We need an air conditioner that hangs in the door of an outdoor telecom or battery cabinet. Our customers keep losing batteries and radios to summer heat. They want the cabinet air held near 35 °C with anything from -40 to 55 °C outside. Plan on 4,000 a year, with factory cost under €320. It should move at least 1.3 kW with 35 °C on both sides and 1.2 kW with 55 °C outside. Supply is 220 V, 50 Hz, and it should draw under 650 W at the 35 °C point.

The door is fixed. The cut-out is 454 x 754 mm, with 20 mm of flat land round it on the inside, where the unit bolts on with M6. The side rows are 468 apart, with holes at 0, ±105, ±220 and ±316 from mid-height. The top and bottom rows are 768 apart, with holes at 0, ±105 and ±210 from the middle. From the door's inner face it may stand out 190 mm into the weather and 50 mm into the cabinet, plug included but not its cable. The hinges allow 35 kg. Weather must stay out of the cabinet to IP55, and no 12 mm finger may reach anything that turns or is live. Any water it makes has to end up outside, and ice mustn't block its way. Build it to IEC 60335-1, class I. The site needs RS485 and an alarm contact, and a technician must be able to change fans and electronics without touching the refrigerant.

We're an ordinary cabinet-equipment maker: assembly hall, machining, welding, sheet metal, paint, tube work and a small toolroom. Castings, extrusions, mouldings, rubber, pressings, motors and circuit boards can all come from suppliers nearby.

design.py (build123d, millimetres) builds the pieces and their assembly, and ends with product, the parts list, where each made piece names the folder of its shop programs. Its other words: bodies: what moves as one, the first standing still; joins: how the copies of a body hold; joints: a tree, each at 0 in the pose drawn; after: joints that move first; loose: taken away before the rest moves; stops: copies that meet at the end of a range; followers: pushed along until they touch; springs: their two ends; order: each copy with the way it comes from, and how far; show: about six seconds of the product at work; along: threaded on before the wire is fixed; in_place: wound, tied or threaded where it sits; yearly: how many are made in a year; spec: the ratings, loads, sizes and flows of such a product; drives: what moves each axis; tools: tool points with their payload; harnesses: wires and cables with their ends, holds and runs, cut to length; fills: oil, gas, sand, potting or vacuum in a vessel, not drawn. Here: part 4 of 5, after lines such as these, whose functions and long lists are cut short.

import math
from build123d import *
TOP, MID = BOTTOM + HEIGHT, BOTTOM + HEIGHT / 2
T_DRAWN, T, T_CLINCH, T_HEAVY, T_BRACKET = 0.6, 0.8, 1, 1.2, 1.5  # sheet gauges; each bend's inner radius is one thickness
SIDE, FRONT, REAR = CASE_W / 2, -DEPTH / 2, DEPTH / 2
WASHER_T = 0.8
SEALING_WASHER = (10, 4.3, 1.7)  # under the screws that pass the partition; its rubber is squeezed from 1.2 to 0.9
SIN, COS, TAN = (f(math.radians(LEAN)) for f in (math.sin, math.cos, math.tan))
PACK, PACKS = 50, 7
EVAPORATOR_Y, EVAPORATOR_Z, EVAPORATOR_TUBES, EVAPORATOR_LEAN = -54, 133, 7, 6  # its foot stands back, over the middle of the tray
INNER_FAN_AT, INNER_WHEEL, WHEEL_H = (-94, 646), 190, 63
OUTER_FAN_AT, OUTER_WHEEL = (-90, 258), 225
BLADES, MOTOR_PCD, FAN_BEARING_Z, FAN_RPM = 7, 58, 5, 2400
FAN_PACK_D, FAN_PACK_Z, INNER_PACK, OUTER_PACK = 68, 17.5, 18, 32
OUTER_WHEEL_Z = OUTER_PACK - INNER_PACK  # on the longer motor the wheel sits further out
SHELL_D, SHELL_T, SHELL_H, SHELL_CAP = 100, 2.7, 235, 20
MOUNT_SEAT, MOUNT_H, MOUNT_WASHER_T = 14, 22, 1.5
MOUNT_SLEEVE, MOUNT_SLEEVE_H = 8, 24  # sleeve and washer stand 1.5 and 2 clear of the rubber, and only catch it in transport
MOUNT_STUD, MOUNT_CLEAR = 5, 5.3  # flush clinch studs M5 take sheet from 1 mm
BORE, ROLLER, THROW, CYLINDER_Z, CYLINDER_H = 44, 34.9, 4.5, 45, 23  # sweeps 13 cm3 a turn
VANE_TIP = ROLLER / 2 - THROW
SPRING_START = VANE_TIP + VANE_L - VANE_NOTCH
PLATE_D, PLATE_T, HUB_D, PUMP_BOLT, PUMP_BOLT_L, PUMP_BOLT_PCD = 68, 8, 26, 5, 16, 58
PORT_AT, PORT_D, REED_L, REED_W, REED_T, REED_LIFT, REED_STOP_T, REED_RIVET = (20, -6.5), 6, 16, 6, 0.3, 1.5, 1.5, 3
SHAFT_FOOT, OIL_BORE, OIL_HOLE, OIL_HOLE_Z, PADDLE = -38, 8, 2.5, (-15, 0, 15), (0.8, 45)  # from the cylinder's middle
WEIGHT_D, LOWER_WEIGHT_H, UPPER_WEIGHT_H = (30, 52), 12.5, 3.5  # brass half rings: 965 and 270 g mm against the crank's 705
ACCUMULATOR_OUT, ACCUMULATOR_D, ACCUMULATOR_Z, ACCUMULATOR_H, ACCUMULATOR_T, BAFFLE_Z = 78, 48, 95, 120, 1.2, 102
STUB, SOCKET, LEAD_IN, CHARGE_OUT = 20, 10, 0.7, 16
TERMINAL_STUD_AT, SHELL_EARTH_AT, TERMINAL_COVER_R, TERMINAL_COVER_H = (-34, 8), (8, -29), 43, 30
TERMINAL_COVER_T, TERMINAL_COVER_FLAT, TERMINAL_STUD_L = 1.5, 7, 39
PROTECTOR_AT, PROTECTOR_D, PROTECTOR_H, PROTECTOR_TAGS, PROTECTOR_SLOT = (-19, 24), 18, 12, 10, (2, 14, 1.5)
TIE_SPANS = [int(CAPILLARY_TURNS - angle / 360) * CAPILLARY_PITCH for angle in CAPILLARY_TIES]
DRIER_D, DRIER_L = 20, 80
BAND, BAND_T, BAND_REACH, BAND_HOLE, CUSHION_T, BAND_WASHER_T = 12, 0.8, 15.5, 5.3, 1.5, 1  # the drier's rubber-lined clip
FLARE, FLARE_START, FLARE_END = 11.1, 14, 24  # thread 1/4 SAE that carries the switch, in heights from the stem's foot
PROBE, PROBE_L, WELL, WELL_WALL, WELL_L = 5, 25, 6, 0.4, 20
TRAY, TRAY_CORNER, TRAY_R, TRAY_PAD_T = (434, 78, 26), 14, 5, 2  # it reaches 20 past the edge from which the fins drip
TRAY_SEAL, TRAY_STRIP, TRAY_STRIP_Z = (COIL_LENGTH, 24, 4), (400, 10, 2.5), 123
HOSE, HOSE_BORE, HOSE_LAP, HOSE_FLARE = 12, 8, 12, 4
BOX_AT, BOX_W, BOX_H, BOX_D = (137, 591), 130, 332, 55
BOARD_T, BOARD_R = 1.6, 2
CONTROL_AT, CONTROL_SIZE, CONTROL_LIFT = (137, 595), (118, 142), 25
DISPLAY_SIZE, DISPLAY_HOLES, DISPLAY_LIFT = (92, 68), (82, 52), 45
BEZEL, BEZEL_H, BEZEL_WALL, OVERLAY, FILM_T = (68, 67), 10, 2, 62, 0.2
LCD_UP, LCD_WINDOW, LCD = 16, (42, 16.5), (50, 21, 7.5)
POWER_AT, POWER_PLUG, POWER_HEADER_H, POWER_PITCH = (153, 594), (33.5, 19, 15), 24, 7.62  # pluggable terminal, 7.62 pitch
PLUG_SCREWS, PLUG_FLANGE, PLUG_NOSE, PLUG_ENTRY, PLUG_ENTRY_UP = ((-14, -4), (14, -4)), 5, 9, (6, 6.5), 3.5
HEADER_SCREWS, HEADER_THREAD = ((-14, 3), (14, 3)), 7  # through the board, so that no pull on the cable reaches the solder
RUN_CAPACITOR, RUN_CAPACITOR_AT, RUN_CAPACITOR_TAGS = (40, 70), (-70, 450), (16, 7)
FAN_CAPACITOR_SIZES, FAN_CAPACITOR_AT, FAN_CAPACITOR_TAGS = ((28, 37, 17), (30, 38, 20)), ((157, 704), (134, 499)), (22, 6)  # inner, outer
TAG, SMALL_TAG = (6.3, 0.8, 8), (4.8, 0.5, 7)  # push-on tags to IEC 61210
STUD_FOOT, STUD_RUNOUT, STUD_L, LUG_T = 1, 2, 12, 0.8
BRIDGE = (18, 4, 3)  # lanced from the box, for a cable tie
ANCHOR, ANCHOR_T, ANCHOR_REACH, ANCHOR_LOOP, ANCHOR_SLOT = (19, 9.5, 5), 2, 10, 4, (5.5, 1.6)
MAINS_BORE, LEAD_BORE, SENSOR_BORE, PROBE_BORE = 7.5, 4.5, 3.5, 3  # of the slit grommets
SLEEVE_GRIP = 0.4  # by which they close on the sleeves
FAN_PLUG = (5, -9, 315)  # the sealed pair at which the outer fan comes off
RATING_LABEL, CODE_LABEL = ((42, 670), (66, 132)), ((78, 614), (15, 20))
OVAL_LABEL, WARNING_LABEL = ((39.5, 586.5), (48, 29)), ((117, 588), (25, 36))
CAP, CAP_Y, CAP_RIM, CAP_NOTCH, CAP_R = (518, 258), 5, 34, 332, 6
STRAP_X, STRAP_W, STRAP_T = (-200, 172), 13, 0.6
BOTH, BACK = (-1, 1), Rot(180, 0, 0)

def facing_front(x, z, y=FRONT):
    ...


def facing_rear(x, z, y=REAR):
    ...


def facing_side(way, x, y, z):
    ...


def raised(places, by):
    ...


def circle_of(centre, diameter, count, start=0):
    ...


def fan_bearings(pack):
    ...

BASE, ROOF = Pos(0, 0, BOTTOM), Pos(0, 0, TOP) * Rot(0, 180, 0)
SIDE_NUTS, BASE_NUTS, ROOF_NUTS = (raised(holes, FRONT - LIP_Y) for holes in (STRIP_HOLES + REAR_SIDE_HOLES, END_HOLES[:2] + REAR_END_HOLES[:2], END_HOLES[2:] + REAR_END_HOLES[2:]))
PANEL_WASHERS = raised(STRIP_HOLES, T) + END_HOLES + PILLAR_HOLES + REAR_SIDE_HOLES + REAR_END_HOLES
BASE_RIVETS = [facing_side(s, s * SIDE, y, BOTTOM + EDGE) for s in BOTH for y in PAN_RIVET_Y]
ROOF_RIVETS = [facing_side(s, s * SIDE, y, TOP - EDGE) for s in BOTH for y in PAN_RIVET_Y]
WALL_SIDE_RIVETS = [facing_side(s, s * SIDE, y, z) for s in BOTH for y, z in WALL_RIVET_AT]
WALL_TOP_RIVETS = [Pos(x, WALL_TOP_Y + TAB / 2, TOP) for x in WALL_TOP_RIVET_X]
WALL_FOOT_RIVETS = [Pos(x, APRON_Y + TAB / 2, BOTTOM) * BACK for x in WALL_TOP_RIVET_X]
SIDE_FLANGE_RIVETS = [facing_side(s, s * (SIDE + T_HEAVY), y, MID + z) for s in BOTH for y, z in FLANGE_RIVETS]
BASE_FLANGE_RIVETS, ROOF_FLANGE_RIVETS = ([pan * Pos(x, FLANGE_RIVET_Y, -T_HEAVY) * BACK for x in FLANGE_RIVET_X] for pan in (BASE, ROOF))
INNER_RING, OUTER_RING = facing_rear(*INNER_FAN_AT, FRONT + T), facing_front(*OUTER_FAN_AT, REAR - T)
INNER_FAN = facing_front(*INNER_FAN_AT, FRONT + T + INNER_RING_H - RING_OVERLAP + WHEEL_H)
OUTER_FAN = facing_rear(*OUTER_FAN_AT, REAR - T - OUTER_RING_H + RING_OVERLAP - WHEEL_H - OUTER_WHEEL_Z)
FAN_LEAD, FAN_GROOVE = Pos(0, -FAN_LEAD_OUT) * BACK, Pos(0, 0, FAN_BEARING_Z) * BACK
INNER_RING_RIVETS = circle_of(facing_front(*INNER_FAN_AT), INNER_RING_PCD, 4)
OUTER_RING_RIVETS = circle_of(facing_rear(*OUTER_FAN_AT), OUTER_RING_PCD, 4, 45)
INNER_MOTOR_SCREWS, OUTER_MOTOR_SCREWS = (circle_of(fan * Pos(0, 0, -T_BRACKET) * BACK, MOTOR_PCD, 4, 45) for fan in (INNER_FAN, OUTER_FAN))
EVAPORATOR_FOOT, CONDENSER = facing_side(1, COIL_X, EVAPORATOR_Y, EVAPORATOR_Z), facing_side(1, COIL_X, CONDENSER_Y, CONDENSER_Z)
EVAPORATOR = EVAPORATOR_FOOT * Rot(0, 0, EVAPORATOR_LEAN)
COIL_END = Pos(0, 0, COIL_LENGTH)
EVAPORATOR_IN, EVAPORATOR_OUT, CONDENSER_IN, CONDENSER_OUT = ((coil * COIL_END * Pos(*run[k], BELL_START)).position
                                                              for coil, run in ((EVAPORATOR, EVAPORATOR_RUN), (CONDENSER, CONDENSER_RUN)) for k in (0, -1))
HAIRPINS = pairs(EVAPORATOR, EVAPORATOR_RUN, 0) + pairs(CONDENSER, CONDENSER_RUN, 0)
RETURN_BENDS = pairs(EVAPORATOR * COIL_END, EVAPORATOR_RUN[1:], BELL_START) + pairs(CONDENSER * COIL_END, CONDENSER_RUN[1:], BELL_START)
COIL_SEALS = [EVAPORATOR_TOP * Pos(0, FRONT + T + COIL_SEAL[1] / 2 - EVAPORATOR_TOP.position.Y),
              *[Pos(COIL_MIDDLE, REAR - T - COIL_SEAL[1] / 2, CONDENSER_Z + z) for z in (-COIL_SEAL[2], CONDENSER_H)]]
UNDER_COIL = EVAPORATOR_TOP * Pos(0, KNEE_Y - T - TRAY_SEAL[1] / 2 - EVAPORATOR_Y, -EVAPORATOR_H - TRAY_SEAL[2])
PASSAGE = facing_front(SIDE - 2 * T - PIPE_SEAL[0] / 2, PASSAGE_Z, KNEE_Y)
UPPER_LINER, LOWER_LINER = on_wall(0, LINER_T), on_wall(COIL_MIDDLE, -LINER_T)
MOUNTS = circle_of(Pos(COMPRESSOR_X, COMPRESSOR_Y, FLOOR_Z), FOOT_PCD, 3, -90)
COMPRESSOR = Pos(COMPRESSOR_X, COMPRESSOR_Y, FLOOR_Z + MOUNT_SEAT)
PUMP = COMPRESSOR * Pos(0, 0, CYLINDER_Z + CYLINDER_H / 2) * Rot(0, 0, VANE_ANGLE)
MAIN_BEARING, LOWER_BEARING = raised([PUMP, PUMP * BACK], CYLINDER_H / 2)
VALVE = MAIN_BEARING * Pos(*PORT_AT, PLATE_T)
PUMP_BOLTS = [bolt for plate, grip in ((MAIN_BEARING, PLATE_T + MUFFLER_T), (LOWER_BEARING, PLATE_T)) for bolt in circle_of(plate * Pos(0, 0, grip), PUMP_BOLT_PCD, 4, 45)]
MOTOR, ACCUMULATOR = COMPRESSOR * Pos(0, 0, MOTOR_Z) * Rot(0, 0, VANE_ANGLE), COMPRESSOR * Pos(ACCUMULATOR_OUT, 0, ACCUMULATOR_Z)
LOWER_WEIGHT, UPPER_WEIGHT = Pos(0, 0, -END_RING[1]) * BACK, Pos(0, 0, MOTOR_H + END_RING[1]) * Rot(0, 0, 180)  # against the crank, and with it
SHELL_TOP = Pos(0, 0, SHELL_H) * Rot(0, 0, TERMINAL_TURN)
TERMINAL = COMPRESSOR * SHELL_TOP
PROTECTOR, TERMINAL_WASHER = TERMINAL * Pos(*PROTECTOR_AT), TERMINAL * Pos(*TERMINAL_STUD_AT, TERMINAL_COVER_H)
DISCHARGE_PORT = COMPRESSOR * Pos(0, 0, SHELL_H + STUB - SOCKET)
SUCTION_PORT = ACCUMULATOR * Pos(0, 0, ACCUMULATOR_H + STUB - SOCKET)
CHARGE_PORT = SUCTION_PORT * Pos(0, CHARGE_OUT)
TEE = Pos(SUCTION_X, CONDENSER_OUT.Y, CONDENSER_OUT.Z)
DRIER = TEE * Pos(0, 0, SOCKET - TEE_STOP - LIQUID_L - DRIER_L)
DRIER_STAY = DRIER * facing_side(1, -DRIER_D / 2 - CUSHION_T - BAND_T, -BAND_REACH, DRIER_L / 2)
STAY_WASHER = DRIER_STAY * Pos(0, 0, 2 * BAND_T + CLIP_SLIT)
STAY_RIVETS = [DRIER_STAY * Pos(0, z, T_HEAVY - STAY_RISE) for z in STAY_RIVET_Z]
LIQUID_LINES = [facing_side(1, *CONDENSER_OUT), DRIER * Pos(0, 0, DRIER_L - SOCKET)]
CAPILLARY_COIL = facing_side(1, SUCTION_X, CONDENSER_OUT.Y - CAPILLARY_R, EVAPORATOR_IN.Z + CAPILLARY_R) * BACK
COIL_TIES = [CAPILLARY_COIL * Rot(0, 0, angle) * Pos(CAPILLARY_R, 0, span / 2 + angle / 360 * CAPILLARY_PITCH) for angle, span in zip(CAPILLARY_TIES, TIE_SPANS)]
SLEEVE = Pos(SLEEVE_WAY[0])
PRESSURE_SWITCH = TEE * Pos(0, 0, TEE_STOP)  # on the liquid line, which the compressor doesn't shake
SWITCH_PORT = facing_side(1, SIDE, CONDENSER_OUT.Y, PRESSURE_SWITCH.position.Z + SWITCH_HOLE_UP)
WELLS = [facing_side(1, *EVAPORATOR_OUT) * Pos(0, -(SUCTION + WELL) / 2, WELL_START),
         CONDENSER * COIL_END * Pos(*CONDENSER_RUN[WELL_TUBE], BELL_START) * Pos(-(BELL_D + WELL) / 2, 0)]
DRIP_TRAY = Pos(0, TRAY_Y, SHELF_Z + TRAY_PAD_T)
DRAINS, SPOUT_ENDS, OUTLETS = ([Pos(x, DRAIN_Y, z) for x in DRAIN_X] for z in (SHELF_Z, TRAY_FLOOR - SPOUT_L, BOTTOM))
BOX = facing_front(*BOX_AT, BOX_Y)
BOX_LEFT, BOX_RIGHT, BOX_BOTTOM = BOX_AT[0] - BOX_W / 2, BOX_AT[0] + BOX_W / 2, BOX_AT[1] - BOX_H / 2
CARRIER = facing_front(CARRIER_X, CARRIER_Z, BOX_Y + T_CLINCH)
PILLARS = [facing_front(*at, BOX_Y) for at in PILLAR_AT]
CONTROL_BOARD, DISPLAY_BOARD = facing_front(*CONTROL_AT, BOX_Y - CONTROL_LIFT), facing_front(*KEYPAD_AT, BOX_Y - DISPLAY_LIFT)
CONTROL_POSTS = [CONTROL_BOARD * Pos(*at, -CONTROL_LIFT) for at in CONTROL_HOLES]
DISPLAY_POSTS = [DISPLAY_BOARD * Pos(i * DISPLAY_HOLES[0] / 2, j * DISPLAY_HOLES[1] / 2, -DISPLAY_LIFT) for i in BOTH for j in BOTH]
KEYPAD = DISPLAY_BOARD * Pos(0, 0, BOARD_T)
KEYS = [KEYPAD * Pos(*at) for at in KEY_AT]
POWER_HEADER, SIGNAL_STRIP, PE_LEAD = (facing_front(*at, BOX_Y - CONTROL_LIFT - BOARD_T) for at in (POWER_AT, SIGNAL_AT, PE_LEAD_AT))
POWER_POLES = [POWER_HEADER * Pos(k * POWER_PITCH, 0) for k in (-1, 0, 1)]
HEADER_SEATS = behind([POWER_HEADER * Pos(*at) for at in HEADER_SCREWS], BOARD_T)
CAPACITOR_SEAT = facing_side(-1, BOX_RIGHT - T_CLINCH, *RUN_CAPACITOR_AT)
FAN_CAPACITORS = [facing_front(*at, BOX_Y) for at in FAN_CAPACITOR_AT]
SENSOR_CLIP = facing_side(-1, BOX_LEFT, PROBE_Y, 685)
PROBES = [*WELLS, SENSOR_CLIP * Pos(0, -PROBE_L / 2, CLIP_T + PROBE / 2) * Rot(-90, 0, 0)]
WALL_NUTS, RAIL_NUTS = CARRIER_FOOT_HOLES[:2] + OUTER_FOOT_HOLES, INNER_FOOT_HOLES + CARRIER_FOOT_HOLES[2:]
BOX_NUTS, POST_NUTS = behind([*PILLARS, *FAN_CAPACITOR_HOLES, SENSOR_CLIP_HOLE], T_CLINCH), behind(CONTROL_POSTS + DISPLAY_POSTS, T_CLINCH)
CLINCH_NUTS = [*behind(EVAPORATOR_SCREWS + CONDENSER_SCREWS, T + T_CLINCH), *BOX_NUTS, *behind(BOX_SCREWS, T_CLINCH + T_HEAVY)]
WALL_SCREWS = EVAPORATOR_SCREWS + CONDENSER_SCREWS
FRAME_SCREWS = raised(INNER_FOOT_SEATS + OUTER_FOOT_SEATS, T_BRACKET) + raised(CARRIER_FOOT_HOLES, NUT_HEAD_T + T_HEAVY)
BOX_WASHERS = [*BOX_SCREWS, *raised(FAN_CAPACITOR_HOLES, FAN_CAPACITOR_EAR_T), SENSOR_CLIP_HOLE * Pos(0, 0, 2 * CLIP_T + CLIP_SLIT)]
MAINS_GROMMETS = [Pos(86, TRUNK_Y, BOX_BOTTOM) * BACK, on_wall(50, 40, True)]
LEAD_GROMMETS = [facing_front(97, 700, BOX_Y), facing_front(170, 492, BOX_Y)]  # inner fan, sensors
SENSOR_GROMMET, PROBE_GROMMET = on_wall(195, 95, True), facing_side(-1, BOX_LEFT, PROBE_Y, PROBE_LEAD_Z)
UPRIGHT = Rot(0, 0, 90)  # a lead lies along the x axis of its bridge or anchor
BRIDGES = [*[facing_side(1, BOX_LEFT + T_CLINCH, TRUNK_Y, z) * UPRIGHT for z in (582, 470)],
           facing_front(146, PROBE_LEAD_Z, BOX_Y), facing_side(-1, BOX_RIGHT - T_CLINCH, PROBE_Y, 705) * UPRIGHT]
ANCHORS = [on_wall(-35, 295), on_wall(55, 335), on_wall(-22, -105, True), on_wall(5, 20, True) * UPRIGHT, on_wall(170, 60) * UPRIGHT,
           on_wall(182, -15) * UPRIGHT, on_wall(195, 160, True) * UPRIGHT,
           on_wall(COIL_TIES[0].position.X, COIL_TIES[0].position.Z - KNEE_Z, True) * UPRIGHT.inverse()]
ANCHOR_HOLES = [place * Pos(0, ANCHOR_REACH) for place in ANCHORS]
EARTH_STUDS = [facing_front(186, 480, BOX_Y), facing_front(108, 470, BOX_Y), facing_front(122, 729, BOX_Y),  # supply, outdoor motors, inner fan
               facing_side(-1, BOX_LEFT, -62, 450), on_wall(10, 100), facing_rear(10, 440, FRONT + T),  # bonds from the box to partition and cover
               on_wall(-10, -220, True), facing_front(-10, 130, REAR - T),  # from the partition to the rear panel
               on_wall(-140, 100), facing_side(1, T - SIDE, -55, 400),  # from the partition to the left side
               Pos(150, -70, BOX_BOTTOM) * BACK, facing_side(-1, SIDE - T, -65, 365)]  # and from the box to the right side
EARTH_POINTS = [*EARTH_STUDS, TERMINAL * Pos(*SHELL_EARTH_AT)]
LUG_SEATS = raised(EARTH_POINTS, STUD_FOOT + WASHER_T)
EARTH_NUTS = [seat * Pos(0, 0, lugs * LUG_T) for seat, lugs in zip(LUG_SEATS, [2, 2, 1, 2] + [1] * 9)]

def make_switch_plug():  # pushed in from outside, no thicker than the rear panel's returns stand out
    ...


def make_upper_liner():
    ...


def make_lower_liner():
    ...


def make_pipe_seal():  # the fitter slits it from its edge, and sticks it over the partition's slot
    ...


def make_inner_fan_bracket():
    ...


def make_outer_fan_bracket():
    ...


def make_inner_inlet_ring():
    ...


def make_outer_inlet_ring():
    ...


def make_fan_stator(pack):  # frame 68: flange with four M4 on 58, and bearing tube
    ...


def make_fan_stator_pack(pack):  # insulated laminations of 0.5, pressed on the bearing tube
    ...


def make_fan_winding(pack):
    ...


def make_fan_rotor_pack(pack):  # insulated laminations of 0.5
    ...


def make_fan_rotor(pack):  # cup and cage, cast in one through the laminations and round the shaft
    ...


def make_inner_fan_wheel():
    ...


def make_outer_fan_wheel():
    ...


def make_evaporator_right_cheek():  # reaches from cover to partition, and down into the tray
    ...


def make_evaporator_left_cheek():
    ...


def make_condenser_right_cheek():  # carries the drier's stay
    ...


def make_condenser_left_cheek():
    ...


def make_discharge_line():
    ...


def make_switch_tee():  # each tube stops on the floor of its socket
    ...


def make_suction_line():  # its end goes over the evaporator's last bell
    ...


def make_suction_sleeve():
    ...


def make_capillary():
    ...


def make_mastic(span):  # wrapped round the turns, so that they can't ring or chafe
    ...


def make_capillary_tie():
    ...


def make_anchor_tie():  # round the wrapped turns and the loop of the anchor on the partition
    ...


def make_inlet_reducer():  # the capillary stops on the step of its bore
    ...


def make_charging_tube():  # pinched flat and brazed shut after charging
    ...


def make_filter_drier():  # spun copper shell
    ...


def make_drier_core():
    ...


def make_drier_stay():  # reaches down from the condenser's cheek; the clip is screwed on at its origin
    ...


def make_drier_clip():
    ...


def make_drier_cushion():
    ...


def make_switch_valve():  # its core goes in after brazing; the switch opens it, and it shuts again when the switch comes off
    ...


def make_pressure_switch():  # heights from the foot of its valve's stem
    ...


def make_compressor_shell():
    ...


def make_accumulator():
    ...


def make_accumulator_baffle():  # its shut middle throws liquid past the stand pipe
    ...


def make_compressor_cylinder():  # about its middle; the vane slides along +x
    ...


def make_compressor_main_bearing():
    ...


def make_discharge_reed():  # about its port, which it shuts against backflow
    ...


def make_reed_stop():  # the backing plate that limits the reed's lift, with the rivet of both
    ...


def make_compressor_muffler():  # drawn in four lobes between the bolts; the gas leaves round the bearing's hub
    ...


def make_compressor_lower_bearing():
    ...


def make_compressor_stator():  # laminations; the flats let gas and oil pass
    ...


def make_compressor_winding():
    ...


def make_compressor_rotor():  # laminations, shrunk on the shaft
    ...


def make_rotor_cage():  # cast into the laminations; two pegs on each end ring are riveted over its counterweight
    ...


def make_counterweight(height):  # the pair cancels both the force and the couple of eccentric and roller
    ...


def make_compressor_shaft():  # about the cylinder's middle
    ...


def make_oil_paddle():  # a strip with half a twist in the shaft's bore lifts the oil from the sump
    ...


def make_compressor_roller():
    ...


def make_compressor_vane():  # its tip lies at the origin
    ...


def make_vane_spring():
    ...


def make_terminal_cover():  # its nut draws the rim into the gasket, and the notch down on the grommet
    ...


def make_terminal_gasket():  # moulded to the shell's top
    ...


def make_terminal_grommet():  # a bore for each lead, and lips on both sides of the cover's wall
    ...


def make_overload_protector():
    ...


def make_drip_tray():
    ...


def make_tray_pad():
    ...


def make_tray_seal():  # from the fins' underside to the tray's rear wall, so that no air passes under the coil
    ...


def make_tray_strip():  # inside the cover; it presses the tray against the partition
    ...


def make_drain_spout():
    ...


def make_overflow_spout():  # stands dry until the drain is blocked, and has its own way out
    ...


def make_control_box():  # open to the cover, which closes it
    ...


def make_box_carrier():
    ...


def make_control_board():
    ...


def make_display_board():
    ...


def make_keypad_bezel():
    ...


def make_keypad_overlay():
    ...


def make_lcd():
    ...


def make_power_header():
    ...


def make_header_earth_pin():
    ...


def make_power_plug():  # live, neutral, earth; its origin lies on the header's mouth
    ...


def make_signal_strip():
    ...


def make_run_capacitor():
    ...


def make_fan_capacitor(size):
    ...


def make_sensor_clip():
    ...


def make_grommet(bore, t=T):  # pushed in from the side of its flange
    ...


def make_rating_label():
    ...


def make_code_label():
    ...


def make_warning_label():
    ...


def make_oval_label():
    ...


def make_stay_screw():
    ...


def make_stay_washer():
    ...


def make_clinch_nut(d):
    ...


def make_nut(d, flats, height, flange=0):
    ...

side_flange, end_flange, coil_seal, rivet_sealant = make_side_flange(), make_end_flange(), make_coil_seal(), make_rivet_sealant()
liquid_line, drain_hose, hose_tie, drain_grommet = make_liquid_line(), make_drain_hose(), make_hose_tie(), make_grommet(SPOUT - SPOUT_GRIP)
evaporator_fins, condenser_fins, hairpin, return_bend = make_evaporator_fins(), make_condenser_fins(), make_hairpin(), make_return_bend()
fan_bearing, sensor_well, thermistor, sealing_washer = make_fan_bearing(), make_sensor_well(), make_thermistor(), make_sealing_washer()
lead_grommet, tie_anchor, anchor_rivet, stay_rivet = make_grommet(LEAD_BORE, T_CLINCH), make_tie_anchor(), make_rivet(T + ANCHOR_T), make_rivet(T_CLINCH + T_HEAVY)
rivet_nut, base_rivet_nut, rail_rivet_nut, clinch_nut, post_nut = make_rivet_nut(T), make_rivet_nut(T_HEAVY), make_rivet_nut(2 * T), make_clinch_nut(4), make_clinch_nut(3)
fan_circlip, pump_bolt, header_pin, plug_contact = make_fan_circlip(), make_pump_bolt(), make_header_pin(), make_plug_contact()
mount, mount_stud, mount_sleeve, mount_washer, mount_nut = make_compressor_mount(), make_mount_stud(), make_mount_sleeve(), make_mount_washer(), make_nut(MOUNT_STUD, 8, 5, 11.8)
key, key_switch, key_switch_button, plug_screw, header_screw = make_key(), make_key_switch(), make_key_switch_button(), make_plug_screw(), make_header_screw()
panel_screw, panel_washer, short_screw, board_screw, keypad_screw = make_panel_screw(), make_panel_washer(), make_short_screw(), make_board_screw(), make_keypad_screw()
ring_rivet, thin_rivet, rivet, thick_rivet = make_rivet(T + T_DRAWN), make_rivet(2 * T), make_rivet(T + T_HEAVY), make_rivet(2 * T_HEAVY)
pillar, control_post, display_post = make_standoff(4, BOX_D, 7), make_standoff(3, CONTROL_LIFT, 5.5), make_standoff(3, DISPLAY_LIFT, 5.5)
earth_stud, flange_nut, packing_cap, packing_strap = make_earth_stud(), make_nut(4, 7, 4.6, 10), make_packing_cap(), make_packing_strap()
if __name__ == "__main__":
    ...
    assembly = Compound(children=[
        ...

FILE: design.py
        UPPER_LINER * make_upper_liner(),  # Upper liner-1
        LOWER_LINER * make_lower_liner(),  # Lower liner-1
        PASSAGE * make_pipe_seal(),  # Pipe seal-1
        INNER_FAN * make_inner_fan_bracket(),  # Inner fan bracket-1
        INNER_FAN * make_fan_stator(INNER_PACK),  # Inner fan motor-1
        INNER_FAN * Pos(0, 0, FAN_PACK_Z) * make_fan_stator_pack(INNER_PACK),  # Inner fan stator pack-1
        INNER_FAN * Pos(0, 0, FAN_PACK_Z) * make_fan_winding(INNER_PACK),  # Inner fan winding-1
        INNER_FAN * make_fan_rotor(INNER_PACK),  # Inner fan rotor-1
        INNER_FAN * Pos(0, 0, FAN_PACK_Z) * make_fan_rotor_pack(INNER_PACK),  # Inner fan rotor pack-1
        INNER_FAN * make_inner_fan_wheel(),  # Inner fan wheel-1
        *[INNER_FAN * Pos(0, 0, z) * fan_bearing for z in fan_bearings(INNER_PACK)],  # Inner fan bearing
        INNER_FAN * FAN_GROOVE * fan_circlip,  # Inner fan circlip-1
        INNER_RING * make_inner_inlet_ring(),  # Inner inlet ring-1
        OUTER_FAN * make_outer_fan_bracket(),  # Outer fan bracket-1
        OUTER_FAN * make_fan_stator(OUTER_PACK),  # Outer fan motor-1
        OUTER_FAN * Pos(0, 0, FAN_PACK_Z) * make_fan_stator_pack(OUTER_PACK),  # Outer fan stator pack-1
        OUTER_FAN * Pos(0, 0, FAN_PACK_Z) * make_fan_winding(OUTER_PACK),  # Outer fan winding-1
        OUTER_FAN * make_fan_rotor(OUTER_PACK),  # Outer fan rotor-1
        OUTER_FAN * Pos(0, 0, FAN_PACK_Z) * make_fan_rotor_pack(OUTER_PACK),  # Outer fan rotor pack-1
        OUTER_FAN * Pos(0, 0, OUTER_WHEEL_Z) * make_outer_fan_wheel(),  # Outer fan wheel-1
        *[OUTER_FAN * Pos(0, 0, z) * fan_bearing for z in fan_bearings(OUTER_PACK)],  # Outer fan bearing
        OUTER_FAN * FAN_GROOVE * fan_circlip,  # Outer fan circlip-1
        OUTER_RING * make_outer_inlet_ring(),  # Outer inlet ring-1
        *[EVAPORATOR * Pos(0, 0, k * PACK) * evaporator_fins for k in range(PACKS)],  # Evaporator fins
        EVAPORATOR_FOOT * make_evaporator_left_cheek(),  # Evaporator left cheek-1
        EVAPORATOR_FOOT * COIL_END * make_evaporator_right_cheek(),  # Evaporator right cheek-1
        *[CONDENSER * Pos(0, 0, k * PACK) * condenser_fins for k in range(PACKS)],  # Condenser fins
        CONDENSER * make_condenser_left_cheek(),  # Condenser left cheek-1
        CONDENSER * COIL_END * make_condenser_right_cheek(),  # Condenser right cheek-1
        *[place * hairpin for place in HAIRPINS],  # Hairpin
        *[place * return_bend for place in RETURN_BENDS],  # Return bend
        *[place * coil_seal for place in COIL_SEALS],  # Coil seal
        COMPRESSOR * make_compressor_shell(),  # Compressor shell-1
        ACCUMULATOR * make_accumulator(),  # Accumulator-1
        ACCUMULATOR * Pos(0, 0, BAFFLE_Z) * make_accumulator_baffle(),  # Accumulator baffle-1
        MOTOR * make_compressor_stator(),  # Compressor stator-1
        MOTOR * make_compressor_winding(),  # Compressor winding-1
        PUMP * make_compressor_cylinder(),  # Compressor cylinder-1
        MAIN_BEARING * make_compressor_main_bearing(),  # Compressor main bearing-1
        LOWER_BEARING * make_compressor_lower_bearing(),  # Compressor lower bearing-1
        VALVE * make_discharge_reed(),  # Discharge reed-1
        VALVE * Pos(0, 0, REED_T) * make_reed_stop(),  # Reed stop-1
        MAIN_BEARING * Pos(0, 0, PLATE_T) * make_compressor_muffler(),  # Compressor muffler-1
        *[place * pump_bolt for place in PUMP_BOLTS],  # Pump bolt
        PUMP * make_compressor_shaft(),  # Compressor shaft-1
        PUMP * Pos(0, 0, SHAFT_FOOT) * make_oil_paddle(),  # Oil paddle-1
        MOTOR * make_compressor_rotor(),  # Compressor rotor-1
        MOTOR * make_rotor_cage(),  # Rotor cage-1
        MOTOR * LOWER_WEIGHT * make_counterweight(LOWER_WEIGHT_H),  # Lower counterweight-1
        MOTOR * UPPER_WEIGHT * make_counterweight(UPPER_WEIGHT_H),  # Upper counterweight-1
        PUMP * Pos(-THROW, 0) * make_compressor_roller(),  # Compressor roller-1
        PUMP * Pos(VANE_TIP, 0) * make_compressor_vane(),  # Compressor vane-1
        PUMP * Pos(SPRING_START, 0) * Rot(0, 90, 0) * make_vane_spring(),  # Vane spring-1
        TERMINAL * make_terminal_cover(),  # Terminal cover-1
        TERMINAL * make_terminal_gasket(),  # Terminal gasket-1
        TERMINAL * make_terminal_grommet(),  # Terminal grommet-1
        TERMINAL_WASHER * Pos(0, 0, SEALING_WASHER[2]) * flange_nut,  # Terminal nut-1
        PROTECTOR * make_overload_protector(),  # Overload protector-1
        *[place * mount_stud for place in raised(MOUNTS, -T_HEAVY)],  # Mount stud
        *[place * mount for place in MOUNTS],  # Compressor mount
        *[place * mount_sleeve for place in MOUNTS],  # Mount sleeve
        *[place * mount_washer for place in raised(MOUNTS, MOUNT_SLEEVE_H)],  # Mount washer
        *[place * mount_nut for place in raised(MOUNTS, MOUNT_SLEEVE_H + MOUNT_WASHER_T)],  # Mount nut
        DISCHARGE_PORT * make_discharge_line(),  # Discharge line-1
        PRESSURE_SWITCH * make_switch_valve(),  # Switch valve-1
        PRESSURE_SWITCH * make_pressure_switch(),  # Pressure switch-1
        SWITCH_PORT * make_switch_plug(),  # Switch plug-1
        TEE * make_switch_tee(),  # Switch tee-1
        *[place * liquid_line for place in LIQUID_LINES],  # Liquid line
        DRIER * make_filter_drier(),  # Filter drier-1
        DRIER * Pos(0, 0, 2 * SOCKET) * make_drier_core(),  # Drier core-1
        DRIER_STAY * make_drier_stay(),  # Drier stay-1
        DRIER_STAY * Pos(BAND_REACH, 0) * Rot(0, 0, 180) * make_drier_clip(),  # Drier clip-1
        DRIER * Pos(0, 0, (DRIER_L - BAND) / 2) * make_drier_cushion(),  # Drier cushion-1
        *[place * stay_rivet for place in STAY_RIVETS],  # Stay rivet
        DRIER_STAY * Pos(0, 0, -T_HEAVY) * BACK * make_clinch_nut(5),  # Stay nut-1
        STAY_WASHER * make_stay_washer(),  # Stay washer-1
        STAY_WASHER * Pos(0, 0, BAND_WASHER_T) * make_stay_screw(),  # Stay screw-1

        CAPILLARY_COIL * make_capillary(),  # Capillary-1
        COIL_TIES[0] * make_mastic(TIE_SPANS[0]),  # Anchor mastic-1
        COIL_TIES[1] * make_mastic(TIE_SPANS[1]),  # Capillary mastic-1
        COIL_TIES[0] * make_anchor_tie(),  # Anchor tie-1
        COIL_TIES[1] * make_capillary_tie(),  # Capillary tie-1
        facing_side(1, *EVAPORATOR_IN) * make_inlet_reducer(),  # Inlet reducer-1
        SUCTION_PORT * make_suction_line(),  # Suction line-1
        SLEEVE * make_suction_sleeve(),  # Suction sleeve-1
        CHARGE_PORT * make_charging_tube(),  # Charging tube-1
        *[place * sensor_well for place in WELLS],  # Sensor well
        *[place * thermistor for place in PROBES],  # Thermistor
        DRIP_TRAY * make_drip_tray(),  # Drip tray-1
        DRIP_TRAY * Pos(0, 0, -TRAY_PAD_T) * make_tray_pad(),  # Tray pad-1
        UNDER_COIL * make_tray_seal(),  # Tray seal-1
        facing_rear(0, TRAY_STRIP_Z, FRONT + T) * make_tray_strip(),  # Tray strip-1
        SPOUT_ENDS[0] * make_drain_spout(),  # Drain spout-1
        SPOUT_ENDS[1] * make_overflow_spout(),  # Overflow spout-1
        *[place * drain_hose for place in SPOUT_ENDS],  # Drain hose
        *[place * Rot(90, 0, 0) * hose_tie for place in raised(SPOUT_ENDS, HOSE_LAP / 2)],  # Hose tie
        *[place * drain_grommet for place in DRAINS],  # Grommet
        MAINS_GROMMETS[0] * make_grommet(MAINS_BORE, T_CLINCH),  # Mains grommet-1
        MAINS_GROMMETS[1] * make_grommet(MAINS_BORE),  # Wall grommet-1
        *[place * lead_grommet for place in LEAD_GROMMETS],  # Lead grommet
        SENSOR_GROMMET * make_grommet(SENSOR_BORE),  # Sensor grommet-1
        PROBE_GROMMET * make_grommet(PROBE_BORE, T_CLINCH),  # Probe grommet-1
        *[place * tie_anchor for place in ANCHORS],  # Tie anchor
        *[place * anchor_rivet for place in raised(ANCHOR_HOLES, ANCHOR_T)],  # Anchor rivet
        CARRIER * make_box_carrier(),  # Box carrier-1
        BOX * make_control_box(),  # Control box-1
        CONTROL_BOARD * make_control_board(),  # Control board-1
        POWER_HEADER * make_power_header(),  # Power header-1
        POWER_HEADER * Pos(0, 0, POWER_HEADER_H) * make_power_plug(),  # Power plug-1
        *[place * header_pin for place in POWER_POLES[:2]],  # Header pin
        POWER_POLES[2] * make_header_earth_pin(),  # Header earth pin-1
        *[place * header_screw for place in HEADER_SEATS],  # Header screw
        *[place * plug_contact for place in raised(POWER_POLES, POWER_HEADER_H)],  # Plug contact
        *[POWER_HEADER * Pos(*at, POWER_HEADER_H + PLUG_FLANGE) * plug_screw for at in PLUG_SCREWS],  # Plug screw
        SIGNAL_STRIP * make_signal_strip(),  # Signal strip-1
        DISPLAY_BOARD * make_display_board(),  # Display board-1
        KEYPAD * Pos(0, LCD_UP) * make_lcd(),  # LCD-1
        KEYPAD * make_keypad_bezel(),  # Keypad bezel-1
        KEYPAD * Pos(0, 0, BEZEL_H) * make_keypad_overlay(),  # Keypad overlay-1
        *[place * key for place in KEYS],  # Key
        *[place * key_switch for place in KEYS],  # Key switch
        *[place * key_switch_button for place in KEYS],  # Key switch button
        CAPACITOR_SEAT * make_run_capacitor(),  # Run capacitor-1
        facing_side(1, BOX_RIGHT, *RUN_CAPACITOR_AT) * make_nut(8, 13, 8, 17.9),  # Capacitor nut-1
        FAN_CAPACITORS[0] * make_fan_capacitor(FAN_CAPACITOR_SIZES[0]),  # Inner fan capacitor-1
        FAN_CAPACITORS[1] * make_fan_capacitor(FAN_CAPACITOR_SIZES[1]),  # Outer fan capacitor-1
        SENSOR_CLIP * make_sensor_clip(),  # Sensor clip-1
        *[place * pillar for place in PILLARS],  # Cover pillar
        *[place * control_post for place in CONTROL_POSTS],  # Board standoff
        *[place * display_post for place in DISPLAY_POSTS],  # Keypad standoff
        *[place * earth_stud for place in EARTH_STUDS],  # Earth stud
        *[place * panel_washer for place in raised(EARTH_POINTS, STUD_FOOT)],  # Earth washer
        *[place * flange_nut for place in EARTH_NUTS],  # Earth nut
        *[place * rivet_nut for place in SIDE_NUTS + ROOF_NUTS + WALL_NUTS],  # Rivet nut
        *[place * base_rivet_nut for place in BASE_NUTS],  # Base rivet nut
        *[place * rail_rivet_nut for place in RAIL_NUTS],  # Rail rivet nut
        *[place * clinch_nut for place in CLINCH_NUTS],  # Clinch nut
        *[place * post_nut for place in POST_NUTS],  # Post nut
        *[place * panel_washer for place in PANEL_WASHERS],  # Panel washer
        *[place * panel_screw for place in raised(PANEL_WASHERS, WASHER_T)],  # Panel screw
        *[place * panel_screw for place in FRAME_SCREWS],  # Frame screw
        *[place * short_screw for place in INNER_MOTOR_SCREWS + OUTER_MOTOR_SCREWS],  # Motor screw, thread lock
        *[place * sealing_washer for place in (*WALL_SCREWS, TERMINAL_WASHER)],  # Sealing washer
        *[place * short_screw for place in raised(WALL_SCREWS, SEALING_WASHER[2])],  # Wall screw
        *[place * panel_washer for place in BOX_WASHERS],  # Box washer
        *[place * short_screw for place in raised(BOX_WASHERS, WASHER_T)],  # Box screw
        *[place * board_screw for place in raised(CONTROL_POSTS, CONTROL_LIFT + BOARD_T)],  # Board screw
        *[place * keypad_screw for place in raised(DISPLAY_POSTS, DISPLAY_LIFT + BOARD_T + BEZEL_WALL)],  # Keypad screw
        *[place * thin_rivet for place in WALL_SIDE_RIVETS + ROOF_RIVETS + WALL_TOP_RIVETS],  # Sheet rivet
        *[place * ring_rivet for place in INNER_RING_RIVETS + OUTER_RING_RIVETS],  # Ring rivet
        *[place * rivet for place in BASE_RIVETS + SIDE_FLANGE_RIVETS + ROOF_FLANGE_RIVETS + WALL_FOOT_RIVETS],  # Frame rivet
        *[place * thick_rivet for place in BASE_FLANGE_RIVETS],  # Base rivet
        facing_front(*RATING_LABEL[0]) * make_rating_label(),  # Rating label-1
        facing_front(*CODE_LABEL[0]) * make_code_label(),  # Code label-1
        facing_front(*OVAL_LABEL[0]) * make_oval_label(),  # Oval label-1
        facing_front(*WARNING_LABEL[0]) * make_warning_label(),  # Warning label-1
        *[place * packing_cap for place in (BASE, ROOF)],  # Packing cap
        *[Pos(x, CAP_Y, MID) * packing_strap for x in STRAP_X],  # Packing strap
    ])


# The product

def copies(name, first, last=None):
    """Copies 1 to first, or first to last."""
    return [f"{name}-{k}" for k in (range(first, last + 1) if last else range(1, first + 1))]


def made(material, finish, *names, **more):
    return {name: {"folder": name.lower().replace(" ", "_"), "material": material, "finish": finish, **more} for name in names}


def bought(name, material, finish, grams, **more):
    return {"bought": name, "material": material, "finish": finish, "grams": grams, **more}


def thread(male, d, start, end, at=(0, 0)):
    return {"male": male, "d": d, "pitch": {2: 0.4, 3: 0.5, 4: 0.7, 5: 0.8, 8: 1.25, FLARE: 1.27}[d], "from": [*at, start], "to": [*at, end]}


def standoff(d, length, flats, grams):
    return bought(f"brass hexagon spacer M{d} x {length}, stud {2 * d} long, tapped {2 * d + 1} deep, {flats} across flats", "brass", "brass", grams,
                  threads=[thread(True, d, 0, -2 * d), thread(False, d, length, length - 2 * d - 1)])


def fan_parts(name, unit, stator_grams, stator_pack_grams, winding_grams, rotor_grams, rotor_pack_grams, wheel_grams):
    return {f"{name} fan motor": bought(unit, "aluminium A380", "aluminium", stator_grams, threads=MOTOR_THREADS),
            f"{name} fan stator pack": bought(unit, "electrical steel M400-50A", "steel", stator_pack_grams),
            f"{name} fan winding": bought(unit, "copper", "copper", winding_grams), f"{name} fan rotor": bought(unit, "aluminium 1050-H14", "black paint", rotor_grams),
            f"{name} fan rotor pack": bought(unit, "electrical steel M400-50A", "black paint", rotor_pack_grams),
            f"{name} fan wheel": bought(unit, "PA6-GF30", "black plastic", wheel_grams), f"{name} fan bearing": bought(unit, "bearing steel 100Cr6", "steel", 12),
            f"{name} fan circlip": bought(unit, "stainless spring steel 301", "steel", 0.3)}


def point(place):
    return [round(v, 3) for v in (place.position if isinstance(place, Location) else Vector(place))]


def put(names, way, travel):
    return {"put": [names] if isinstance(names, str) else names, "from": way, "travel": travel}


def direction(axis):
    return point(axis.direction)


def wire_end(on, by, place, **more):
    """Wires that leave a place along its z axis."""
    return {"on": on, "by": by, "at": point(place), "out": direction(place.z_axis), "row": direction(place.x_axis), **more}


def socket(ref, board="Control board-1", **more):
    return {"board": board, "ref": ref, **more}


def motor_plug(ref, colour):
    """A three-way housing whose middle way stays empty."""
    return socket(ref, keyed=f"{colour} housing VHR-3N")


def spades(on, face, pitch, size):
    """Neutral in and out on one pole of a capacitor, the auxiliary winding on the other."""
    return wire_end(on, f"spade {size[0]}", face, pins={pin: point(face * Pos(i * pitch[0] / 2, j * pitch[1] / 2)) for pin, i, j in (("in", -1, 1), ("out", -1, -1), ("aux", 1, 1))})


def flags(on, way, **pins):
    """Flag terminals under the compressor's terminal cover."""
    middle = sum((place.position for place in pins.values()), Vector()) / len(pins)
    return wire_end(on, "flag", TERMINAL * Pos(middle) * Rot(-90 * way, 0, 0) * UPRIGHT, pins={pin: point(TERMINAL * place) for pin, place in pins.items()})


def lug(number, angle, layer=0):
    """A ring terminal under the earth nut of that number."""
    on, seat = [*copies("Earth stud", len(EARTH_STUDS)), "Compressor shell-1"][number - 1], LUG_SEATS[number - 1]
    return wire_end(on, "ring M4", seat * Pos(0, 0, layer * LUG_T) * Rot(0, 0, angle + 180) * Rot(0, -90, 0))


def fan_plug(way, mate):
    """One half of the sealed pair on the warm side."""
    return {"by": "Deutsch 4", "at": list(FAN_PLUG), "out": way, "row": AT_RIGHT, "mates": mate}


def through(grommet, place):
    return {"by": grommet, "at": point(place * Pos(0, 0, -T / 2)), "along": direction(place.z_axis)}


def on_bridge(number, bore):
    place = BRIDGES[number - 1] * Pos(0, 0, BRIDGE[2] + (bore + SLEEVE_GRIP) / 2)
    return {"tie": "Control box-1", "at": point(place), "along": direction(place.x_axis)}


def on_anchor(number, bore):
    place = ANCHORS[number - 1] * Pos(0, 0, ANCHOR[2] + (bore + SLEEVE_GRIP) / 2)
    return {"tie": f"Tie anchor-{number}", "at": point(place), "along": direction(place.x_axis)}


def sleeved(*via):
    return {"via": list(via), "cover": "sleeve"}


def motor_wires(load, size, amps, plug, capacitor, common, run, start, frame, earth):
    """A capacitor motor: the switched live on its common, neutral on the main winding, and the capacitor from there to the auxiliary one."""
    return [[f"L_{load}", f"{plug}.1", common, f"{size} brown", amps], ["N", f"{plug}.3", f"{capacitor}.in", f"{size} blue", amps],
            ["N", f"{capacitor}.out", run, f"{size} blue", amps], [f"AUX_{load}", f"{capacitor}.aux", start, f"{size} black", amps],
            ["PE", f"{earth}.1", frame, f"{size} green-yellow"]]


def earth_lead(name, *way, **ends):
    a, b = ends
    return {"name": name, "after": WIRED, "ends": ends, "runs": [[a, *way, b]], "wires": [["PE", f"{a}.1", f"{b}.1", "1.5 mm2 green-yellow"]]}


STEEL, COATED, BARE = "galvanised steel DX51D", "#c5c7c4 paint", "zinc steel"
COMPRESSOR_UNIT = "hermetic rotary compressor R134a for high ambient (T3), 13 cm3, induction motor 220 V 50 Hz, 700 W at full load, lid 6 thick, with accumulator"
INNER_FAN_UNIT, OUTER_FAN_UNIT = (f"backward-curved centrifugal fan {d}, external-rotor motor 220 V {watts} W, with thermal cut-out" for d, watts in ((INNER_WHEEL, 70), (OUTER_WHEEL, 115)))
DRIER_UNIT = "spun copper filter drier 20 x 80, 10 g of molecular sieve, sockets for tubes 8 and 2.6"
CLIP_UNIT = "P-clip 20 mm, band 12 wide, rubber-lined steel, M5"
HEADER_UNIT, PLUG_UNIT = (f"pluggable {part}, 3 poles at 7.62, 400 V 20 A, polarised by keyed corners, with screw flanges"
                          for part in ("terminal header with leading earth and two solder pins a pole", "spring terminal plug"))
KEY_UNIT = "tactile switch 6 x 6 x 9.5, surface mount, 1.6 N"
MOTOR_THREADS = [thread(False, 4, 0, 8, point(place)[:2]) for place in circle_of(Pos(), MOTOR_PCD, 4, 45)]
COMPRESSOR_PARTS = {"Accumulator": ("steel DC01", "black paint", 260), "Accumulator baffle": ("steel DC01", "steel", 9),
                    "Compressor stator": ("electrical steel M400-50A", "steel", 2115), "Compressor winding": ("copper", "copper", 710),
                    "Compressor cylinder": ("cast iron", "cast iron", 635), "Compressor muffler": ("steel DC01", "steel", 40),
                    "Compressor main bearing": ("cast iron", "cast iron", 270), "Compressor lower bearing": ("cast iron", "cast iron", 220),
                    "Discharge reed": ("spring steel", "steel", 0.3), "Reed stop": ("mild steel S235", "steel", 2),
                    "Compressor shaft": ("ductile iron", "steel", 280), "Oil paddle": ("steel DC01", "steel", 2),
                    "Compressor rotor": ("electrical steel M400-50A", "steel", 865), "Rotor cage": ("aluminium 1050-H14", "aluminium", 185), "Compressor roller": ("cast iron", "steel", 70),
                    "Lower counterweight": ("brass", "brass", 73), "Upper counterweight": ("brass", "brass", 20),
                    "Compressor vane": ("high-speed steel M2", "steel", 10), "Vane spring": ("spring steel", "steel", 1)}
COILS = (("Evaporator", 1, EVAPORATOR_TUBES, 1), ("Condenser", EVAPORATOR_TUBES + 1, len(HAIRPINS), EVAPORATOR_TUBES))  # first and last hairpin, first return bend
RIVET_NUT_SHEETS = (["Left side"] * 3 + ["Right side"] * 3) * 2 + ["Top pan"] * len(ROOF_NUTS) + ["Partition"] * len(WALL_NUTS)
CLINCH_NUT_SHEETS = ([f"{coil} {hand} cheek" for coil, *_ in COILS for hand in ("left", "left", "right", "right")]
                     + ["Control box"] * len(BOX_NUTS) + ["Box carrier"] * 2)
EARTH_STUD_SHEETS = ["Control box"] * 4 + ["Partition", "Cover", "Partition", "Rear panel", "Partition", "Left side", "Control box", "Right side"]
LABELS = ["Rating label-1", "Code label-1", "Oval label-1", "Warning label-1"]
RAILS, SPOUTS = ["Lower rail-1", "Upper rail-1"], ["Drain spout-1", "Overflow spout-1"]
HEADER_PARTS = ["Power header-1", *copies("Header pin", 2), "Header earth pin-1"]
WRAPS = ["Anchor mastic-1", "Capillary mastic-1"]
SEALED_RIVETS = copies("Anchor rivet", len(ANCHORS)) + copies("Sheet rivet", 9, 10) + copies("Sheet rivet", 12, 13)
KEY_NUMBERS = range(1, len(KEYS) + 1)
ABOVE, BELOW, BEFORE, BEHIND, AT_LEFT, AT_RIGHT = [0, 0, 1], [0, 0, -1], [0, -1, 0], [0, 1, 0], [-1, 0, 0], [1, 0, 0]
COLD, WARM = [0, -COS, SIN], [0, COS, -SIN]  # square to the leaning part of the partition
BESIDE_BOX = [[-20, 0, 0], [0, -70, 0]]
TO_SIDE_BONDS = {k: [point(EARTH_STUDS[k - 1].z_axis.direction * 30), [0, -120, 0]] for k in range(9, 13)}
OVER_SHELL, PAST_RISER = [[0, 0, 40], [0, 120, 0]], [[0, 0, 55], [-52, 0, 0], [0, 120, 0]]
STRAPS_OFF = {"left strap": 100, "right strap": 130}
WIRED = "Overload protector-1"  # the last part that goes in before the leads
PROBE_END = Pos(0, 0, PROBE_L)
COMPRESSOR_AMPS, OUTER_AMPS, INNER_AMPS = 3.2, 0.53, 0.33  # the most that each draws without end
FAN_WIRES = (("L_OUTER", "brown", OUTER_AMPS), ("N", "blue", OUTER_AMPS), ("AUX_OUTER", "black", OUTER_AMPS), ("PE", "green-yellow"))
PROTECTOR_OUT, PROTECTOR_IN = (Pos(*PROTECTOR_AT) * Pos(s * PROTECTOR_TAGS / 2, 0, PROTECTOR_H + TAG[2] / 2) for s in BOTH)

product = {
    "name": "Outdoor cabinet air conditioner",
    "yearly": 4000,
    "pieces": {
        **made(STEEL, COATED, "Base pan", "Top pan", "Left side", "Right side", "Cover", "Rear panel", "Left edge strip", "Right edge strip", "Side flange", "End flange", "Drip tray"),
        **made(STEEL, BARE, "Partition", "Lower rail", "Upper rail", "Inner fan bracket", "Outer fan bracket", "Inner inlet ring", "Outer inlet ring", "Control box", "Box carrier", "Drier stay"),
        **made("aluminium 5052-H32", "aluminium", "Evaporator left cheek", "Evaporator right cheek", "Condenser left cheek", "Condenser right cheek"),
        **made("foam", "black foam", "Flange gasket", "Upper liner", "Lower liner", "Coil seal", "Tray pad", "Tray seal", "Tray strip"),  # self-adhesive closed-cell EPDM
        **made("foam", "black foam", "Cover gasket", "Rear gasket", folder="cover_gasket"),
        **made("rubber EPDM", "black rubber", "Pipe seal"),
        **made("aluminium 1050-H14", "#1f6f8f paint", "Evaporator fins", "Condenser fins"),
        **made("copper", "copper", "Hairpin", "Charging tube", set=True),
        **made("copper", "copper", "Return bend", "Discharge line", "Liquid line", "Suction line", "Capillary", "Sensor well", "Drain spout", "Overflow spout"),
        **made("brass C360", "brass", "Inlet reducer"),
        **made("FR4", "green plastic", "Control board", "Display board"),
        **made("ABS V0", "light grey plastic", "Keypad bezel", "Key"),
        **made("PET", "#6b7176 plastic", "Keypad overlay"),
        **made("PET", "white plastic", "Rating label", "Code label", "Oval label", "Warning label"),
        **made("foam", "white foam", "Packing cap"),
        **{name: bought(COMPRESSOR_UNIT, *part) for name, part in COMPRESSOR_PARTS.items()},
        "Pump bolt": bought(COMPRESSOR_UNIT, "bolt steel 23MnB4", "blackened steel", 4),
        "Compressor shell": bought(COMPRESSOR_UNIT, "mild steel S235", "black paint", 2065,
                                   threads=[thread(True, 4, SHELL_H + start, SHELL_H + end, point(SHELL_TOP * Pos(*at))[:2])
                                            for at, start, end in ((TERMINAL_STUD_AT, PROTECTOR_H, TERMINAL_STUD_L), (SHELL_EARTH_AT, STUD_RUNOUT, STUD_L))]),
        **fan_parts("Inner", INNER_FAN_UNIT, 135, 235, 200, 175, 275, 165),
        **fan_parts("Outer", OUTER_FAN_UNIT, 150, 420, 290, 190, 485, 215),
        "Terminal cover": bought("splash-proof terminal cover for a rotary compressor of 100 across, as sold with it", "PBT-GF30 V0", "black plastic", 17),
        "Terminal gasket": bought("terminal cover gasket for a rotary compressor of 100 across, as sold with it", "silicone", "black rubber", 5),
        "Terminal grommet": bought("terminal cover grommet for three leads of 2.5, slit, as sold with the compressor", "silicone", "black rubber", 2.5, flexible=True),
        "Overload protector": bought("bimetal overload protector 250 V 14 A, opens at 130 C, two tags 6.3", "bakelite", "black plastic", 6),
        "Compressor mount": bought("hollow compressor mounting grommet 26 x 22, bore 11, for a 16 mm foot hole, 45 Shore A", "rubber EPDM", "black rubber", 6.3),
        "Mount sleeve": bought("spacer sleeve 8 x 5.3 x 24, zinc steel", "mild steel", BARE, 5.3),
        "Mount stud": {"bought": "STUD M5x35"},
        "Mount washer": bought("large or penny washer M5, 20 x 1.5, zinc steel", "mild steel", BARE, 3.4),
        "Mount nut": bought("serrated flange nut M5, class 8, zinc plated, DIN 6923", "steel, class 8", BARE, 2, threads=[thread(False, MOUNT_STUD, 0, 5)]),
        "Pressure switch": bought("high-pressure switch, opens at 26 bar, 1/4 SAE female with core opener, with leads", "brass", "brass", 40, threads=[thread(False, FLARE, FLARE_START + 1, FLARE_END)]),
        "Switch valve": bought("access valve 1/4 SAE with self-closing core, solder stem 6", "brass", "brass", 16, threads=[thread(True, FLARE, FLARE_START, FLARE_END)]),
        "Switch plug": bought("blanking grommet, hole 50, panel 0.8", "rubber EPDM", "black rubber", 5.8, flexible=True),
        "Switch tee": bought("wrought copper solder tee 8 x 6 x 8, EN 1254-1", "copper", "copper", 8),
        "Filter drier": bought(DRIER_UNIT, "copper", "copper", 22),
        "Drier core": bought(DRIER_UNIT, "ceramic steatite", "beige paint", 10),
        "Drier clip": bought(CLIP_UNIT, "mild steel", BARE, 7.7, flexible=True),
        "Drier cushion": bought(CLIP_UNIT, "rubber EPDM", "black rubber", 2.1, flexible=True),
        **{name: bought("one-part polyurethane seam sealant, from a cartridge of 310 ml", "rubber PU", "grey rubber", grams)
           for name, grams in (("Left seam sealant", 13.5), ("Right seam sealant", 13.5), ("Roof seam sealant", 12), ("Floor seam sealant", 9), ("Flange sealant", 15), ("Rivet sealant", 0.3))},
        **{name: bought("butyl damping tape 8 x 2, cut from the roll", "rubber butyl", "black rubber", 0.6, flexible=True) for name in ("Anchor mastic", "Capillary mastic")},
        **{name: bought("nylon cable tie 2.5 x 100, heat and UV stabilised, cut off", "PA6", "black plastic", 0.2, flexible=True) for name in ("Capillary tie", "Anchor tie", "Hose tie")},
        "Suction sleeve": bought("closed-cell pipe insulation 10 x 6, slit, self-sealing", "foam", "black foam", 6),
        "Thermistor": bought("NTC probe 10 k, 5 x 25, copper case, with leads", "copper", "copper", 3),
        "Sensor clip": bought("nylon P-clip 5 mm, 10 wide, M4, black", "PA6", "black plastic", 0.6, flexible=True),
        "Drain hose": bought("silicone hose 12 x 8", "silicone", "clear", 5.2, flexible=True),
        "Grommet": bought("push-in rubber grommet, hole 16, bore 9.5, panel 0.8", "rubber EPDM", "black rubber", 1.1, flexible=True),
        **{f"{name} grommet": bought(f"slit sealing grommet, hole 16, bore {bore}, panel {t}", "rubber EPDM", "black rubber", 1.4, flexible=True)
           for name, bore, t in (("Mains", MAINS_BORE, T_CLINCH), ("Lead", LEAD_BORE, T_CLINCH), ("Probe", PROBE_BORE, T_CLINCH), ("Wall", MAINS_BORE, T), ("Sensor", SENSOR_BORE, T))},
        "Tie anchor": bought("nylon cable tie mount 19 x 9.5 x 5, hole 3.3, heat and UV stabilised", "PA6", "black plastic", 0.5),
        "Power header": bought(HEADER_UNIT, "PA6 V0", "#3fa45b plastic", 10,
                               threads=[thread(False, 2, POWER_HEADER_H, POWER_HEADER_H - HEADER_THREAD, at) for at in PLUG_SCREWS] + [thread(False, 2, 0, HEADER_THREAD, at) for at in HEADER_SCREWS]),
        "Power plug": bought(PLUG_UNIT, "PA6 V0", "#3fa45b plastic", 11),
        **{name: bought(HEADER_UNIT, "brass C260", "brass", 0.55) for name in ("Header pin", "Header earth pin")},
        "Plug contact": bought(PLUG_UNIT, "phosphor bronze", "steel", 1),
        "Signal strip": bought("spring terminal block, 13 poles at 5.0, 250 V 5 A", "PA6 V0", "grey plastic", 30),
        "LCD": bought("graphic LCD module 128 x 32 with backlight, 5 V 0.2 W, 50 x 21", "glass", "#7d9a52 plastic", 12),
        "Key switch": bought(KEY_UNIT, "PA6", "black plastic", 0.25),
        "Key switch button": bought(KEY_UNIT, "acetal (POM)", "grey plastic", 0.06),
        "Run capacitor": bought("motor run capacitor 20 uF 450 V, 40 x 70, four tags 6.3, M8 stud", "PP", "white plastic", 104, threads=[thread(True, 8, -10, 0)]),
        "Capacitor nut": bought("serrated flange nut M8, class 8, zinc plated, DIN 6923", "steel, class 8", BARE, 7.9, threads=[thread(False, 8, 0, 8)]),  # 2.5 N m at most
        "Inner fan capacitor": bought("film capacitor CBB61 2 uF 450 V, with an ear and four tags 4.8", "ABS", "black plastic", 24),
        "Outer fan capacitor": bought("film capacitor CBB61 3 uF 450 V, with an ear and four tags 4.8", "ABS", "black plastic", 31),
        "Cover pillar": standoff(4, BOX_D, 7, 20),
        "Board standoff": standoff(3, CONTROL_LIFT, 5.5, 5.6),
        "Keypad standoff": standoff(3, DISPLAY_LIFT, 5.5, 10),
        "Earth stud": bought("weld stud M4 x 12, ISO 13918 PT, steel 4.8, copper plated", "mild steel S235", "copper plated steel", 1, threads=[thread(True, 4, STUD_RUNOUT, STUD_L)]),
        **{name: bought("serrated flange nut M4, class 8, zinc plated", "steel, class 8", BARE, 1.5, threads=[thread(False, 4, 0, 4.6)]) for name in ("Earth nut", "Terminal nut")},
        **{name: {"bought": "ISO7089 M4"} for name in ("Panel washer", "Box washer", "Earth washer")},
        "Stay washer": {"bought": "ISO7089 M5"},
        "Sealing washer": bought("sealing washer M4, 4.3 x 10, stainless with bonded EPDM", "stainless steel 304", "steel", 0.5),
